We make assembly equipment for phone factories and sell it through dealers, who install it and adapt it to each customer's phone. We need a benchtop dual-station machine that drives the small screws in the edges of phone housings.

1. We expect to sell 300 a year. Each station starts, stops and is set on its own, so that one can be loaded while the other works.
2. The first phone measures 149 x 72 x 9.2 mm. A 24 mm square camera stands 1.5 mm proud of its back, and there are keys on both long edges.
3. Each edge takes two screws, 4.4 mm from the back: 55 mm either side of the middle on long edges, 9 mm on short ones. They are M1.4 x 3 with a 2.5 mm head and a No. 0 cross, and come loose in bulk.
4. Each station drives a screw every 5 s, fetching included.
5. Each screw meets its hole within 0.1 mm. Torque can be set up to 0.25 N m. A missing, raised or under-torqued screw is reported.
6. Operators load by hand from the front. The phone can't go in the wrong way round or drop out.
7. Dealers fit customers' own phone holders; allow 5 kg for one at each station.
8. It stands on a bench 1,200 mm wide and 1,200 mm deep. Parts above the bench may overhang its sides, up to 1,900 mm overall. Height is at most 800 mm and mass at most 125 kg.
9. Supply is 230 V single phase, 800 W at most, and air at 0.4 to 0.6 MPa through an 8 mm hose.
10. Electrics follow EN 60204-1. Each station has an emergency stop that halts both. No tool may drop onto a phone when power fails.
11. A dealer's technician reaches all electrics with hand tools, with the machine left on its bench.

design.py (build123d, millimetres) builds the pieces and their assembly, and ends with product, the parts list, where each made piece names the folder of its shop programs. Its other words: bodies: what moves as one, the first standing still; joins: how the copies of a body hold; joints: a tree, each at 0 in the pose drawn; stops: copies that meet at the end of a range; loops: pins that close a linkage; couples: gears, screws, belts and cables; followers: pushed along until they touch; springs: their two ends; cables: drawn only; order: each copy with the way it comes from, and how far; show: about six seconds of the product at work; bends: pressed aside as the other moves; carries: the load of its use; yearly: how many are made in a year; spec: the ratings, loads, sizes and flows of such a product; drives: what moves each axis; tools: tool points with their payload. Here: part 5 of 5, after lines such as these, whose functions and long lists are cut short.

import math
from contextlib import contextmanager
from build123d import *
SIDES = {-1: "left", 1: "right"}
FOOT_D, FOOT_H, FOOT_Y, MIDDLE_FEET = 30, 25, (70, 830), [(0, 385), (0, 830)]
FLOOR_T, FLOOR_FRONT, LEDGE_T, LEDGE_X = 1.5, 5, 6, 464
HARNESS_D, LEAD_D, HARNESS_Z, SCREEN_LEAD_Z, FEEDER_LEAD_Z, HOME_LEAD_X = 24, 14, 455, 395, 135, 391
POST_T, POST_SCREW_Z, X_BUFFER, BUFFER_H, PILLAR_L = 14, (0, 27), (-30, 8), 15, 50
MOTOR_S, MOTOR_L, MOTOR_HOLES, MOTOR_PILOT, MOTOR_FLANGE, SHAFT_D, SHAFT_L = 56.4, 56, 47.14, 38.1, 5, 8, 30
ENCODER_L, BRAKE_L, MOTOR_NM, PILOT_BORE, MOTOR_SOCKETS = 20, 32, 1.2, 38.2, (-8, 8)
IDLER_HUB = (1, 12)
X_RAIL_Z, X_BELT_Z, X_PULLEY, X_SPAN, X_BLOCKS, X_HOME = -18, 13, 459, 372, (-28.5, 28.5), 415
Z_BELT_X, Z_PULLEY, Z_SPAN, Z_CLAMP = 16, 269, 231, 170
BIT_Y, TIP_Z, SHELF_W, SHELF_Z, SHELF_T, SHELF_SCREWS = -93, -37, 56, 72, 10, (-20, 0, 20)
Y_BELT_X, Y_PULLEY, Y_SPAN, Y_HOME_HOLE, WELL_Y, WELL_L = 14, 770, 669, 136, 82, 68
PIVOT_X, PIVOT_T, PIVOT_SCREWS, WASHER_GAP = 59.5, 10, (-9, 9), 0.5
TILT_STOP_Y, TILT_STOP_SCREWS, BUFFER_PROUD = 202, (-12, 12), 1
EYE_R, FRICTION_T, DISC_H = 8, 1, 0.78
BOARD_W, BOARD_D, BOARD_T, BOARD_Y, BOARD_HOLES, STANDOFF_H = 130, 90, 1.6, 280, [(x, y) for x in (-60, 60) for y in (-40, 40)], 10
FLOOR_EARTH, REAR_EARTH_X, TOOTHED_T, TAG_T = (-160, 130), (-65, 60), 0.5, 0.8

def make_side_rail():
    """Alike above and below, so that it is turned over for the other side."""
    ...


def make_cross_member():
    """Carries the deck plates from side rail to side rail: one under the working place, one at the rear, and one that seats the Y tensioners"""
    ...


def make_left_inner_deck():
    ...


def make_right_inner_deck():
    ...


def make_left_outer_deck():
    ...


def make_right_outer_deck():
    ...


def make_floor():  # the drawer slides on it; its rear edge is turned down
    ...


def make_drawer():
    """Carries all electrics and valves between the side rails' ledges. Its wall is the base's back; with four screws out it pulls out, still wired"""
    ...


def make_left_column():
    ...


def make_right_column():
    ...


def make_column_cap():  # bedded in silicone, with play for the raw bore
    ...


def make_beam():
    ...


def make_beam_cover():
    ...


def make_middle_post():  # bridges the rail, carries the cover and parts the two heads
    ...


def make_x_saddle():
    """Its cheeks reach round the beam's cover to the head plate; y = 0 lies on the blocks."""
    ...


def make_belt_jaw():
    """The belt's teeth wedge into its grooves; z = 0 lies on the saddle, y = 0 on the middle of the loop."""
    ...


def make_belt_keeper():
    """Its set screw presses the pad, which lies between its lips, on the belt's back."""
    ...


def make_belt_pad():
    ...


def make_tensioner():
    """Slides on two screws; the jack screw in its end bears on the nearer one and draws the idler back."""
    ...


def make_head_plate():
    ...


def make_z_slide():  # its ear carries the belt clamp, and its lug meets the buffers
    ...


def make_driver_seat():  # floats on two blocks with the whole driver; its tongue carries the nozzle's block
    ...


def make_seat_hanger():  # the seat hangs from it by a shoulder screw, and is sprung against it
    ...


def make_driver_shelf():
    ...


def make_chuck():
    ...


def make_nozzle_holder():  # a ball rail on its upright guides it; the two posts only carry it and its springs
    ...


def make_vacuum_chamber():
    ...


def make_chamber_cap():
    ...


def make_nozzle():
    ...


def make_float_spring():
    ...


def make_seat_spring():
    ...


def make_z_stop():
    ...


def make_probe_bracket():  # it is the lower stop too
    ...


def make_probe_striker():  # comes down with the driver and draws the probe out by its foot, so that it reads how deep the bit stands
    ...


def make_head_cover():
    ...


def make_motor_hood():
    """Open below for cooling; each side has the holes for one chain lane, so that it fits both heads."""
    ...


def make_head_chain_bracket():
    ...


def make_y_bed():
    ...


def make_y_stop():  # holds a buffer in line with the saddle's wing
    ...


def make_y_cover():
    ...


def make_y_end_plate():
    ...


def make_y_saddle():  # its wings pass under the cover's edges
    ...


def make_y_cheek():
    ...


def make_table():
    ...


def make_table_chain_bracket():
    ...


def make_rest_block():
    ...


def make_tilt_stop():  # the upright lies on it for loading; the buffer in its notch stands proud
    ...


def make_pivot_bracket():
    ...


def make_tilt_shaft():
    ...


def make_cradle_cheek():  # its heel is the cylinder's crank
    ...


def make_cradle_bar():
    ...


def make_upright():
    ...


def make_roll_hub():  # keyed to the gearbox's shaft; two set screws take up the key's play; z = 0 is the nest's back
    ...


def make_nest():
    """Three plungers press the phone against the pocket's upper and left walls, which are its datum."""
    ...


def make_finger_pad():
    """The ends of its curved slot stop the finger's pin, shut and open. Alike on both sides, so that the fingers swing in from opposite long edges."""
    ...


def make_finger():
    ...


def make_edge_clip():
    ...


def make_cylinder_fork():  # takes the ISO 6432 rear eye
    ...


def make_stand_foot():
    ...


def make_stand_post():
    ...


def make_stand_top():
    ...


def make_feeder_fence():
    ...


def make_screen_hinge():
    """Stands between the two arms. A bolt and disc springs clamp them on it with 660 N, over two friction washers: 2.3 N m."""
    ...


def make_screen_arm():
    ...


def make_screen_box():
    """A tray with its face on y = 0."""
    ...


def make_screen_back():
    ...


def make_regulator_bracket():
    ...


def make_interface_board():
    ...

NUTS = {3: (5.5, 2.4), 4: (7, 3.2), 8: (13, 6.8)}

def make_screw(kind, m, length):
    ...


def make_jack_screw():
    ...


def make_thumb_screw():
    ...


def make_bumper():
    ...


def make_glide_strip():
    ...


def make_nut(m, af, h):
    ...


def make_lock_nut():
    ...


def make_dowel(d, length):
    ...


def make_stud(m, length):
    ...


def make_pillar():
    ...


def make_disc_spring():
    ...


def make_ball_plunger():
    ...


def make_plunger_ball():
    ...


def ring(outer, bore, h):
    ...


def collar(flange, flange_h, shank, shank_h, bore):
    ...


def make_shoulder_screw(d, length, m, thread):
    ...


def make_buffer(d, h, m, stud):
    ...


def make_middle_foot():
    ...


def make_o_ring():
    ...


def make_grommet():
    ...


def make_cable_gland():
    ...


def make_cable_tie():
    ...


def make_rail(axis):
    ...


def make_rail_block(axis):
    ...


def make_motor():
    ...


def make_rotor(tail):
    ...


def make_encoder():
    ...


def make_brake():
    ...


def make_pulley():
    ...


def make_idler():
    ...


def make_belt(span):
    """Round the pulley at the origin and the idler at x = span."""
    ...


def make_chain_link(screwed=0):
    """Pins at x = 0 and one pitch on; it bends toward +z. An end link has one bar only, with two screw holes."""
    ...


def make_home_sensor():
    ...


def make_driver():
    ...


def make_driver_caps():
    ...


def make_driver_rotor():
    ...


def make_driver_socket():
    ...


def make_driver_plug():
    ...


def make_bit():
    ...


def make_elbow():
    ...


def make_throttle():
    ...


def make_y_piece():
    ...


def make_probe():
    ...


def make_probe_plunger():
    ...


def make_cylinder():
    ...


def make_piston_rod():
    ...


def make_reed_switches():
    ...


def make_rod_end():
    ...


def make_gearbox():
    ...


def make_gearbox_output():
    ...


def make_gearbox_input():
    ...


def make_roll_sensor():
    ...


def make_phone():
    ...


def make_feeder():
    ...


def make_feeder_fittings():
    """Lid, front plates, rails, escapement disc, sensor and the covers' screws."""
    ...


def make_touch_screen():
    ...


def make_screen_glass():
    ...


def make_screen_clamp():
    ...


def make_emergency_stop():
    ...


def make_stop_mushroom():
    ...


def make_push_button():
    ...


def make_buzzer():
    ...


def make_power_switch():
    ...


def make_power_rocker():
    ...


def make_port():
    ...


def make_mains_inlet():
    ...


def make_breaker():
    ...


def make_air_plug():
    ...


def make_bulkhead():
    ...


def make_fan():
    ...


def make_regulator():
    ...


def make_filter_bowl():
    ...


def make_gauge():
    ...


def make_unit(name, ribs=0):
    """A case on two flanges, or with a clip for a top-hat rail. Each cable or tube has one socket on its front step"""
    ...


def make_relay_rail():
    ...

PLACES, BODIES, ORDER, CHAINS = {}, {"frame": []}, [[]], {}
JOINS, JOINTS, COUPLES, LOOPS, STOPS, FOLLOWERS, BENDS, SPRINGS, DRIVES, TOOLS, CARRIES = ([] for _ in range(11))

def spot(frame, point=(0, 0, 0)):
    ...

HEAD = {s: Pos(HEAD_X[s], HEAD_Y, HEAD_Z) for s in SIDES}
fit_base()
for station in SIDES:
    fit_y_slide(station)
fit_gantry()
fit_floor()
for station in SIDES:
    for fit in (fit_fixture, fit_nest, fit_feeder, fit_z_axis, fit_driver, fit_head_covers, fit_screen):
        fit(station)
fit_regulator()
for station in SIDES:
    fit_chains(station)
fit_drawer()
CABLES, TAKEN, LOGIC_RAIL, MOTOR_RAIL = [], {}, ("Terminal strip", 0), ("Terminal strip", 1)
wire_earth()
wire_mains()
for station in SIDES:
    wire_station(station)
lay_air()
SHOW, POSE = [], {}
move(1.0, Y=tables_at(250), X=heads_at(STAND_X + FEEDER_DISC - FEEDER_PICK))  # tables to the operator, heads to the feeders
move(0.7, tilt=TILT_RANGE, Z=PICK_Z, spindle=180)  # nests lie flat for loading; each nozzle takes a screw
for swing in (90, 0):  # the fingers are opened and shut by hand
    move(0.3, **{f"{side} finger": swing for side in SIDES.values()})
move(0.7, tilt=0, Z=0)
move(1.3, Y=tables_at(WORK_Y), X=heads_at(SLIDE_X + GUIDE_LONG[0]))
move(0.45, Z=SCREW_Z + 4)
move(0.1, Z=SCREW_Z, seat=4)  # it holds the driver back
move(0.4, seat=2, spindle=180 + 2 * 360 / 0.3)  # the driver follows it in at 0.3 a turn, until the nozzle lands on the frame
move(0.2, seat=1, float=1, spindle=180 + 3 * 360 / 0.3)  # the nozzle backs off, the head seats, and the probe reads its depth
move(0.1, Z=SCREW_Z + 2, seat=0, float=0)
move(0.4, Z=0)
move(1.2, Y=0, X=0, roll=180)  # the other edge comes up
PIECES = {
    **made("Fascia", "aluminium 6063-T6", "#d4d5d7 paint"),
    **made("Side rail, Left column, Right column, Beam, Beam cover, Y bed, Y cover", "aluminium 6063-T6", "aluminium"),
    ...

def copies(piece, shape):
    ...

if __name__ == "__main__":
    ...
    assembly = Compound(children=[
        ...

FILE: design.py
        *copies("Emergency stop", make_emergency_stop()),  # Emergency stop
        *copies("Stop mushroom", make_stop_mushroom()),  # Stop mushroom
        *copies("Panel nut M16", make_nut(16, 19, 3)),  # Panel nut M16
        *copies("Push button", make_push_button()),  # Push button
        *copies("Panel nut M19", make_nut(19, 22, 3)),  # Panel nut M19
        *copies("Buzzer", make_buzzer()),  # Buzzer
        *copies("Power switch", make_power_switch()),  # Power switch
        *copies("Power rocker", make_power_rocker()),  # Power rocker
        *copies("Port", make_port()),  # Port
        *copies("Left inner deck", make_left_inner_deck()),  # Left inner deck
        *copies("Left outer deck", make_left_outer_deck()),  # Left outer deck
        *copies("Toothed washer", ring(8, 4.3, TOOTHED_T)),  # Toothed washer
        *copies("Earth tag", ring(9, 4.3, TAG_T)),  # Earth tag
        *copies("Side rail", make_side_rail()),  # Side rail
        *copies("Harness bush", collar(HARNESS_D + 4, 1.5, HARNESS_D, 11, HARNESS_D - 2)),  # Harness bush
        *copies("Right inner deck", make_right_inner_deck()),  # Right inner deck
        *copies("Right outer deck", make_right_outer_deck()),  # Right outer deck
        *copies("Cross member", make_cross_member()),  # Cross member
        *copies("Foot washer", ring(FOOT_D, 8.4, FLOOR_T)),  # Foot washer
        *copies("Foot", make_buffer(FOOT_D, FOOT_H, 8, 20)),  # Foot
        *copies("Nut M8", make_nut(8, *NUTS[8])),  # Nut M8
        *copies("Y bed", make_y_bed()),  # Y bed
        *copies("Y rail", make_rail("Y")),  # Y rail
        *copies("Y block", make_rail_block("Y")),  # Y block
        *copies("Y stop", make_y_stop()),  # Y stop
        *copies("Buffer", make_buffer(10, BUFFER_H, 4, 6)),  # Buffer
        *copies("Home sensor", make_home_sensor()),  # Home sensor
        *copies("Motor", make_motor()),  # Motor
        *copies("Motor rotor", make_rotor(MOTOR_L + 12)),  # Motor rotor
        *copies("Motor encoder", make_encoder()),  # Motor encoder
        *copies("Pulley", make_pulley()),  # Pulley
        *copies("Tensioner", make_tensioner()),  # Tensioner
        *copies("Long idler sleeve", ring(8, 5.1, 6)),  # Long idler sleeve
        *copies("Idler", make_idler()),  # Idler
        *copies("Idler hub", ring(8, 5, IDLER_HUB[1] - IDLER_HUB[0])),  # Idler hub
        *copies("Y belt", make_belt(Y_SPAN)),  # Y belt
        *copies("Y saddle", make_y_saddle()),  # Y saddle
        *copies("Glide strip", make_glide_strip()),  # Glide strip
        *copies("Belt jaw", make_belt_jaw()),  # Belt jaw
        *copies("Belt keeper", make_belt_keeper()),  # Belt keeper
        *copies("Belt pad", make_belt_pad()),  # Belt pad
        *copies("Y end plate", make_y_end_plate()),  # Y end plate
        *copies("Y cover", make_y_cover()),  # Y cover
        *copies("Y cheek", make_y_cheek()),  # Y cheek
        *copies("Left column", make_left_column()),  # Left column
        *copies("Cable gland", make_cable_gland()),  # Cable gland
        *copies("Beam", make_beam()),  # Beam
        *copies("Dowel 4x16", make_dowel(4, 16)),  # Dowel 4x16
        *copies("Lead bush", collar(LEAD_D + 4, 1.5, LEAD_D, 6, LEAD_D - 3)),  # Lead bush
        *copies("X rail", make_rail("X")),  # X rail
        *copies("X block", make_rail_block("X")),  # X block
        *copies("Column cap", make_column_cap()),  # Column cap
        *copies("End buffer", make_buffer(15, BUFFER_H, 4, 6)),  # End buffer
        *copies("Right column", make_right_column()),  # Right column
        *copies("Middle post", make_middle_post()),  # Middle post
        *copies("Idler sleeve", ring(8, 5.1, 2)),  # Idler sleeve
        *copies("X belt", make_belt(X_SPAN)),  # X belt
        *copies("Pillar", make_pillar()),  # Pillar
        *copies("X saddle", make_x_saddle()),  # X saddle
        *copies("Beam cover", make_beam_cover()),  # Beam cover
        *copies("Floor", make_floor()),  # Floor
        *copies("Stud M6", make_stud(6, 12)),  # Stud M6
        *copies("Middle foot", make_middle_foot()),  # Middle foot
        *copies("Earth nut", make_nut(4, *NUTS[4])),  # Earth nut
        *copies("Table", make_table()),  # Table
        *copies("Pivot bracket", make_pivot_bracket()),  # Pivot bracket
        *copies("Tilt stop", make_tilt_stop()),  # Tilt stop
        *copies("Dowel 6x16", make_dowel(6, 16)),  # Dowel 6x16
        *copies("Rest block", make_rest_block()),  # Rest block
        *copies("Buffer washer", ring(10, 5.3, BUFFER_PROUD)),  # Buffer washer
        *copies("Table chain bracket", make_table_chain_bracket()),  # Table chain bracket
        *copies("Cylinder fork", make_cylinder_fork()),  # Cylinder fork
        *copies("Cylinder", make_cylinder()),  # Cylinder
        *copies("Piston rod", make_piston_rod()),  # Piston rod
        *copies("Reed switches", make_reed_switches()),  # Reed switches
        *copies("Rod nut", make_nut(8, 13, 4)),  # Rod nut
        *copies("Rod end", make_rod_end()),  # Rod end
        *copies("Throttle", make_throttle()),  # Throttle
        *copies("Dowel 8x32", make_dowel(8, 32)),  # Dowel 8x32
        *copies("Cradle bar", make_cradle_bar()),  # Cradle bar
        *copies("Cradle cheek", make_cradle_cheek()),  # Cradle cheek
        *copies("Tilt bush", collar(15, 1, 10.03, 9, 8.02)),  # Tilt bush
        *copies("Upright", make_upright()),  # Upright
        *copies("Tilt shim", ring(14, 8.05, WASHER_GAP)),  # Tilt shim
        *copies("Tilt wave washer", ring(16, 8.4, WASHER_GAP)),  # Tilt wave washer
        *copies("Tilt shaft", make_tilt_shaft()),  # Tilt shaft
        *copies("Crank washer", ring(12, 6.4, 1.6)),  # Crank washer
        *copies("Crank pin", make_shoulder_screw(8, 12, 6, 11)),  # Crank pin
        *copies("Roll sensor", make_roll_sensor()),  # Roll sensor
        *copies("Panel nut M8", make_nut(8, 13, 3)),  # Panel nut M8
        *copies("Gearbox", make_gearbox()),  # Gearbox
        *copies("Gearbox output", make_gearbox_output()),  # Gearbox output
        *copies("Gearbox input", make_gearbox_input()),  # Gearbox input
        *copies("Roll hub", make_roll_hub()),  # Roll hub
        *copies("Nest", make_nest()),  # Nest
        *copies("Ball plunger", make_ball_plunger()),  # Ball plunger
        *copies("Plunger ball", make_plunger_ball()),  # Plunger ball
        *copies("Edge clip", make_edge_clip()),  # Edge clip
        *copies("Phone", make_phone()),  # Phone
        *copies("Finger pad", make_finger_pad()),  # Finger pad
        *copies("Finger", make_finger()),  # Finger
        *copies("Dowel 3x6", make_dowel(3, 6)),  # Dowel 3x6
        *copies("Bumper", make_bumper()),  # Bumper
        *copies("Wave washer", ring(10, 6.2, WASHER_GAP)),  # Wave washer
        *copies("Finger pin", make_shoulder_screw(6, 8, 4, 7)),  # Finger pin
        *copies("Stand foot", make_stand_foot()),  # Stand foot
        *copies("Stand post", make_stand_post()),  # Stand post
        *copies("Stand top", make_stand_top()),  # Stand top
        *copies("Feeder", make_feeder()),  # Feeder
        *copies("Feeder fittings", make_feeder_fittings()),  # Feeder fittings
        *copies("Feeder fence", make_feeder_fence()),  # Feeder fence
        *copies("Head plate", make_head_plate()),  # Head plate
        *copies("Z rail", make_rail("Z")),  # Z rail
        *copies("Z block", make_rail_block("Z")),  # Z block
        *copies("Probe bracket", make_probe_bracket()),  # Probe bracket
        *copies("Z stop", make_z_stop()),  # Z stop
        *copies("Probe", make_probe()),  # Probe
        *copies("Probe plunger", make_probe_plunger()),  # Probe plunger
        *copies("Z motor", make_motor()),  # Z motor
        *copies("Z motor rotor", make_rotor(MOTOR_L + BRAKE_L + 12)),  # Z motor rotor
        *copies("Z motor encoder", make_encoder()),  # Z motor encoder
        *copies("Z motor brake", make_brake()),  # Z motor brake
        *copies("Z belt", make_belt(Z_SPAN)),  # Z belt
        *copies("Z slide", make_z_slide()),  # Z slide
        *copies("Seat rail", make_rail("Seat")),  # Seat rail
        *copies("Driver seat", make_driver_seat()),  # Driver seat
        *copies("Driver shelf", make_driver_shelf()),  # Driver shelf
        *copies("Probe striker", make_probe_striker()),  # Probe striker
        *copies("Seat hanger", make_seat_hanger()),  # Seat hanger
        *copies("Seat spring", make_seat_spring()),  # Seat spring
        *copies("Seat post", make_shoulder_screw(5, 40, 4, 8)),  # Seat post
        *copies("Driver rotor", make_driver_rotor()),  # Driver rotor
        *copies("Driver", make_driver()),  # Driver
        *copies("Driver caps", make_driver_caps()),  # Driver caps
        *copies("Driver socket", make_driver_socket()),  # Driver socket
        *copies("Driver plug", make_driver_plug()),  # Driver plug
        *copies("Chuck", make_chuck()),  # Chuck
        *copies("Bit", make_bit()),  # Bit
        *copies("Nozzle holder", make_nozzle_holder()),  # Nozzle holder
        *copies("Nozzle rail", make_rail("Nozzle")),  # Nozzle rail
        *copies("Vacuum chamber", make_vacuum_chamber()),  # Vacuum chamber
        *copies("O-ring", make_o_ring()),  # O-ring
        *copies("Chamber cap", make_chamber_cap()),  # Chamber cap
        *copies("Nozzle", make_nozzle()),  # Nozzle
        *copies("Elbow", make_elbow()),  # Elbow
        *copies("Float spring", make_float_spring()),  # Float spring
        *copies("Guide post", make_shoulder_screw(6, 70, 5, 9)),  # Guide post
        *copies("Y piece", make_y_piece()),  # Y piece
        *copies("Head cover", make_head_cover()),  # Head cover
        *copies("Grommet", make_grommet()),  # Grommet
        *copies("Motor hood", make_motor_hood()),  # Motor hood
        *copies("Clinch nut M3", collar(6.3, 1.5, 4.2, 0.9, 3)),  # Clinch nut M3
        *copies("Head chain bracket", make_head_chain_bracket()),  # Head chain bracket
        *copies("Screen hinge", make_screen_hinge()),  # Screen hinge
        *copies("Friction washer", ring(2 * EYE_R, 6.2, FRICTION_T)),  # Friction washer
        *copies("Screen arm", make_screen_arm()),  # Screen arm
        *copies("Disc spring", make_disc_spring()),  # Disc spring
        *copies("Lock nut", make_lock_nut()),  # Lock nut
        *copies("Cable tie", make_cable_tie()),  # Cable tie
        *copies("Screen box", make_screen_box()),  # Screen box
        *copies("Touch screen", make_touch_screen()),  # Touch screen
        *copies("Screen glass", make_screen_glass()),  # Screen glass
        *copies("Screen clamp", make_screen_clamp()),  # Screen clamp
        *copies("Screen back", make_screen_back()),  # Screen back
        *copies("Clinch nut M4", collar(7.9, 2, 5.4, 0.9, 4)),  # Clinch nut M4
        *copies("Thumb screw", make_thumb_screw()),  # Thumb screw
        *copies("Regulator bracket", make_regulator_bracket()),  # Regulator bracket
        *copies("Regulator", make_regulator()),  # Regulator
        *copies("Filter bowl", make_filter_bowl()),  # Filter bowl
        *copies("Gauge", make_gauge()),  # Gauge
        *copies("Air plug", make_air_plug()),  # Air plug
        *copies("Chain anchor", make_chain_link(-1)),  # Chain anchor
        *copies("Chain link", make_chain_link()),  # Chain link
        *copies("Chain end", make_chain_link(1)),  # Chain end
        *copies("Nut M3", make_nut(3, *NUTS[3])),  # Nut M3
        *copies("Drawer", make_drawer()),  # Drawer
        *copies("Stud M4", make_stud(4, 10)),  # Stud M4
        *copies("Standoff", ring(4.2, 3, STANDOFF_H)),  # Standoff
        *copies("Relay rail", make_relay_rail()),  # Relay rail
        *copies("Motor supply", make_unit("Motor supply", ribs=9)),  # Motor supply
        *copies("Logic supply", make_unit("Logic supply", ribs=9)),  # Logic supply
        *copies("Feeder supply", make_unit("Feeder supply")),  # Feeder supply
        *copies("Safety relay", make_unit("Safety relay")),  # Safety relay
        *copies("Contactor", make_unit("Contactor")),  # Contactor
        *copies("Terminal strip", make_unit("Terminal strip")),  # Terminal strip
        *copies("Mains filter", make_unit("Mains filter")),  # Mains filter
        *copies("Dump valve", make_unit("Dump valve")),  # Dump valve
        *copies("Stepper drive", make_unit("Stepper drive", ribs=9)),  # Stepper drive
        *copies("Spindle drive", make_unit("Spindle drive", ribs=9)),  # Spindle drive
        *copies("Motion controller", make_unit("Motion controller")),  # Motion controller
        *copies("Valve block", make_unit("Valve block")),  # Valve block
        *copies("Vacuum ejector", make_unit("Vacuum ejector")),  # Vacuum ejector
        *copies("Nut M4", make_nut(4, *NUTS[4])),  # Nut M4
        *copies("Interface board", make_interface_board()),  # Interface board
        *copies("Fan", make_fan()),  # Fan
        *copies("Mains inlet", make_mains_inlet()),  # Mains inlet
        *copies("Breaker", make_breaker()),  # Breaker
        *copies("Panel nut M12", make_nut(12, 15, 3)),  # Panel nut M12
        *copies("Air bulkhead", make_bulkhead()),  # Air bulkhead
        *copies("Button screw M3x10", make_screw("Button", 3, 10)),  # Button screw M3x10
        *copies("Button screw M3x6", make_screw("Button", 3, 6)),  # Button screw M3x6
        *copies("Button screw M3x8", make_screw("Button", 3, 8)),  # Button screw M3x8
        *copies("Button screw M4x20", make_screw("Button", 4, 20)),  # Button screw M4x20
        *copies("Button screw M4x8", make_screw("Button", 4, 8)),  # Button screw M4x8
        *copies("Button screw M5x12", make_screw("Button", 5, 12)),  # Button screw M5x12
        *copies("Button screw M5x20", make_screw("Button", 5, 20)),  # Button screw M5x20
        *copies("Button screw M5x25", make_screw("Button", 5, 25)),  # Button screw M5x25
        *copies("Cap screw M3x10", make_screw("Cap", 3, 10)),  # Cap screw M3x10
        *copies("Cap screw M3x20", make_screw("Cap", 3, 20)),  # Cap screw M3x20
        *copies("Cap screw M3x6", make_screw("Cap", 3, 6)),  # Cap screw M3x6
        *copies("Cap screw M3x8", make_screw("Cap", 3, 8)),  # Cap screw M3x8
        *copies("Cap screw M4x10", make_screw("Cap", 4, 10)),  # Cap screw M4x10
        *copies("Cap screw M4x12", make_screw("Cap", 4, 12)),  # Cap screw M4x12
        *copies("Cap screw M4x16", make_screw("Cap", 4, 16)),  # Cap screw M4x16
        *copies("Cap screw M4x25", make_screw("Cap", 4, 25)),  # Cap screw M4x25
        *copies("Cap screw M4x30", make_screw("Cap", 4, 30)),  # Cap screw M4x30
        *copies("Cap screw M4x35", make_screw("Cap", 4, 35)),  # Cap screw M4x35
        *copies("Cap screw M4x8", make_screw("Cap", 4, 8)),  # Cap screw M4x8
        *copies("Cap screw M5x16", make_screw("Cap", 5, 16)),  # Cap screw M5x16
        *copies("Cap screw M5x20", make_screw("Cap", 5, 20)),  # Cap screw M5x20
        *copies("Cap screw M6x20", make_screw("Cap", 6, 20)),  # Cap screw M6x20
        *copies("Cap screw M6x80", make_screw("Cap", 6, 80)),  # Cap screw M6x80
        *copies("Cap screw M8x20", make_screw("Cap", 8, 20)),  # Cap screw M8x20
        *copies("Countersunk screw M3x10", make_screw("Countersunk", 3, 10)),  # Countersunk screw M3x10
        *copies("Countersunk screw M3x12", make_screw("Countersunk", 3, 12)),  # Countersunk screw M3x12
        *copies("Countersunk screw M3x16", make_screw("Countersunk", 3, 16)),  # Countersunk screw M3x16
        *copies("Countersunk screw M3x8", make_screw("Countersunk", 3, 8)),  # Countersunk screw M3x8
        *copies("Countersunk screw M4x12", make_screw("Countersunk", 4, 12)),  # Countersunk screw M4x12
        *copies("Countersunk screw M4x16", make_screw("Countersunk", 4, 16)),  # Countersunk screw M4x16
        *copies("Countersunk screw M4x20", make_screw("Countersunk", 4, 20)),  # Countersunk screw M4x20
        *copies("Countersunk screw M5x16", make_screw("Countersunk", 5, 16)),  # Countersunk screw M5x16
        *copies("Hex screw M4x12", make_jack_screw()),  # Hex screw M4x12
        *copies("Set screw M3x6", make_screw("Set", 3, 6)),  # Set screw M3x6
        *copies("Set screw M4x10", make_screw("Set", 4, 10)),  # Set screw M4x10
        *copies("Set screw M4x20", make_screw("Set", 4, 20)),  # Set screw M4x20
        *copies("Set screw M4x4", make_screw("Set", 4, 4)),  # Set screw M4x4
        *copies("Set screw M4x6", make_screw("Set", 4, 6)),  # Set screw M4x6
        *copies("Set screw M4x8", make_screw("Set", 4, 8)),  # Set screw M4x8
        *copies("Set screw M5x10", make_screw("Set", 5, 10)),  # Set screw M5x10
    ])

product = {
    "name": "Dual-station screwdriving robot",
    "yearly": 300,
    "pieces": PIECES,
    "bodies": BODIES,
    "joins": JOINS,
    "joints": sorted(JOINTS, key=lambda j: (" link " in j["name"], "finger" in j["name"])),
    "stops": STOPS,
    "loops": LOOPS,
    "couples": COUPLES,  # each motor drives its slide; the couple names the slide as the driver
    "followers": FOLLOWERS,
    "bends": BENDS,
    "springs": SPRINGS,
    "drives": DRIVES,
    "tools": TOOLS,
    "carries": CARRIES,
    # 230 V, 4 A: fused inlet, filter, breaker, both poles of the rocker, then the 48 V, 24 V and 12 V supplies.
    # Earth: its own stud on the bare drawer; from a second stud to a tag and toothed washer under one screw of each deck plate, on side rails and fascia, and on to the floor.
    # 48 V, 12.5 A, through both contactors in series to the rear terminal strip: eight stepper drives (2.8 A a phase, 1.1 A each from the rail at full speed)
    # and two spindle drives (1 A each at 1000 rpm), on 2 x 1.5 mm2 each.
    # 24 V, 6.3 A, by the front terminal strip: safety relay, fan, controllers, interface boards; screens by their controller's cable. 12 V, 2.1 A: the feeders, by the boards.
    # X, Y, Z and roll motors: a power and an encoder cable each from their drive; the Z drive's brake output runs in the power cable.
    # Spindle: one hybrid cable from its drive. Z, spindle, probe and Z home pass column and X chain; roll, roll home, reeds and tilt air pass the Y chain.
    # Interface board: inputs for stop, start, reset, four homes, two reeds, probe, vacuum switch and the feeder's screw-ready; outputs for raise, lower, vacuum and buzzer.
    # Its plugs are alike only where their pin-out is, so that no lead fits a header where it does harm.
    # Both emergency stops lie in series on the safety relay's two channels. Its outputs drop both contactors, whose mirror contacts close its feedback loop;
    # the dump valve, which vents all air; the 24 V of the tilt coils, which is each board's stop input too; and, by each controller's cables, the drives' enables and the Z brakes.
    # Unpowered, the 5/3 valves vent both sides of their cylinders through the throttles, so that no stop or loss of mains drives a cradle. Either reset button rearms the relay.
    # A cable of 2.5 or more that isn't an earth wire holds all cores of its unit, with the return and, on mains, the earth
    "cables": CABLES,
    "order": ORDER[0],
    "show": SHOW,
    "spec": {"grams": 100000, "volts": 230, "watts": 800,
             "flows": [{"of": "air", "bar": 0.6, "in": spot(HEAD[s], (0, BIT_Y, TIP_Z + 0.5)), "out": spot(PLACES["Elbow"][1 + s], (0, 4, 12))} for s in SIDES]},  # the nozzles' 0.6 bar is suction
}
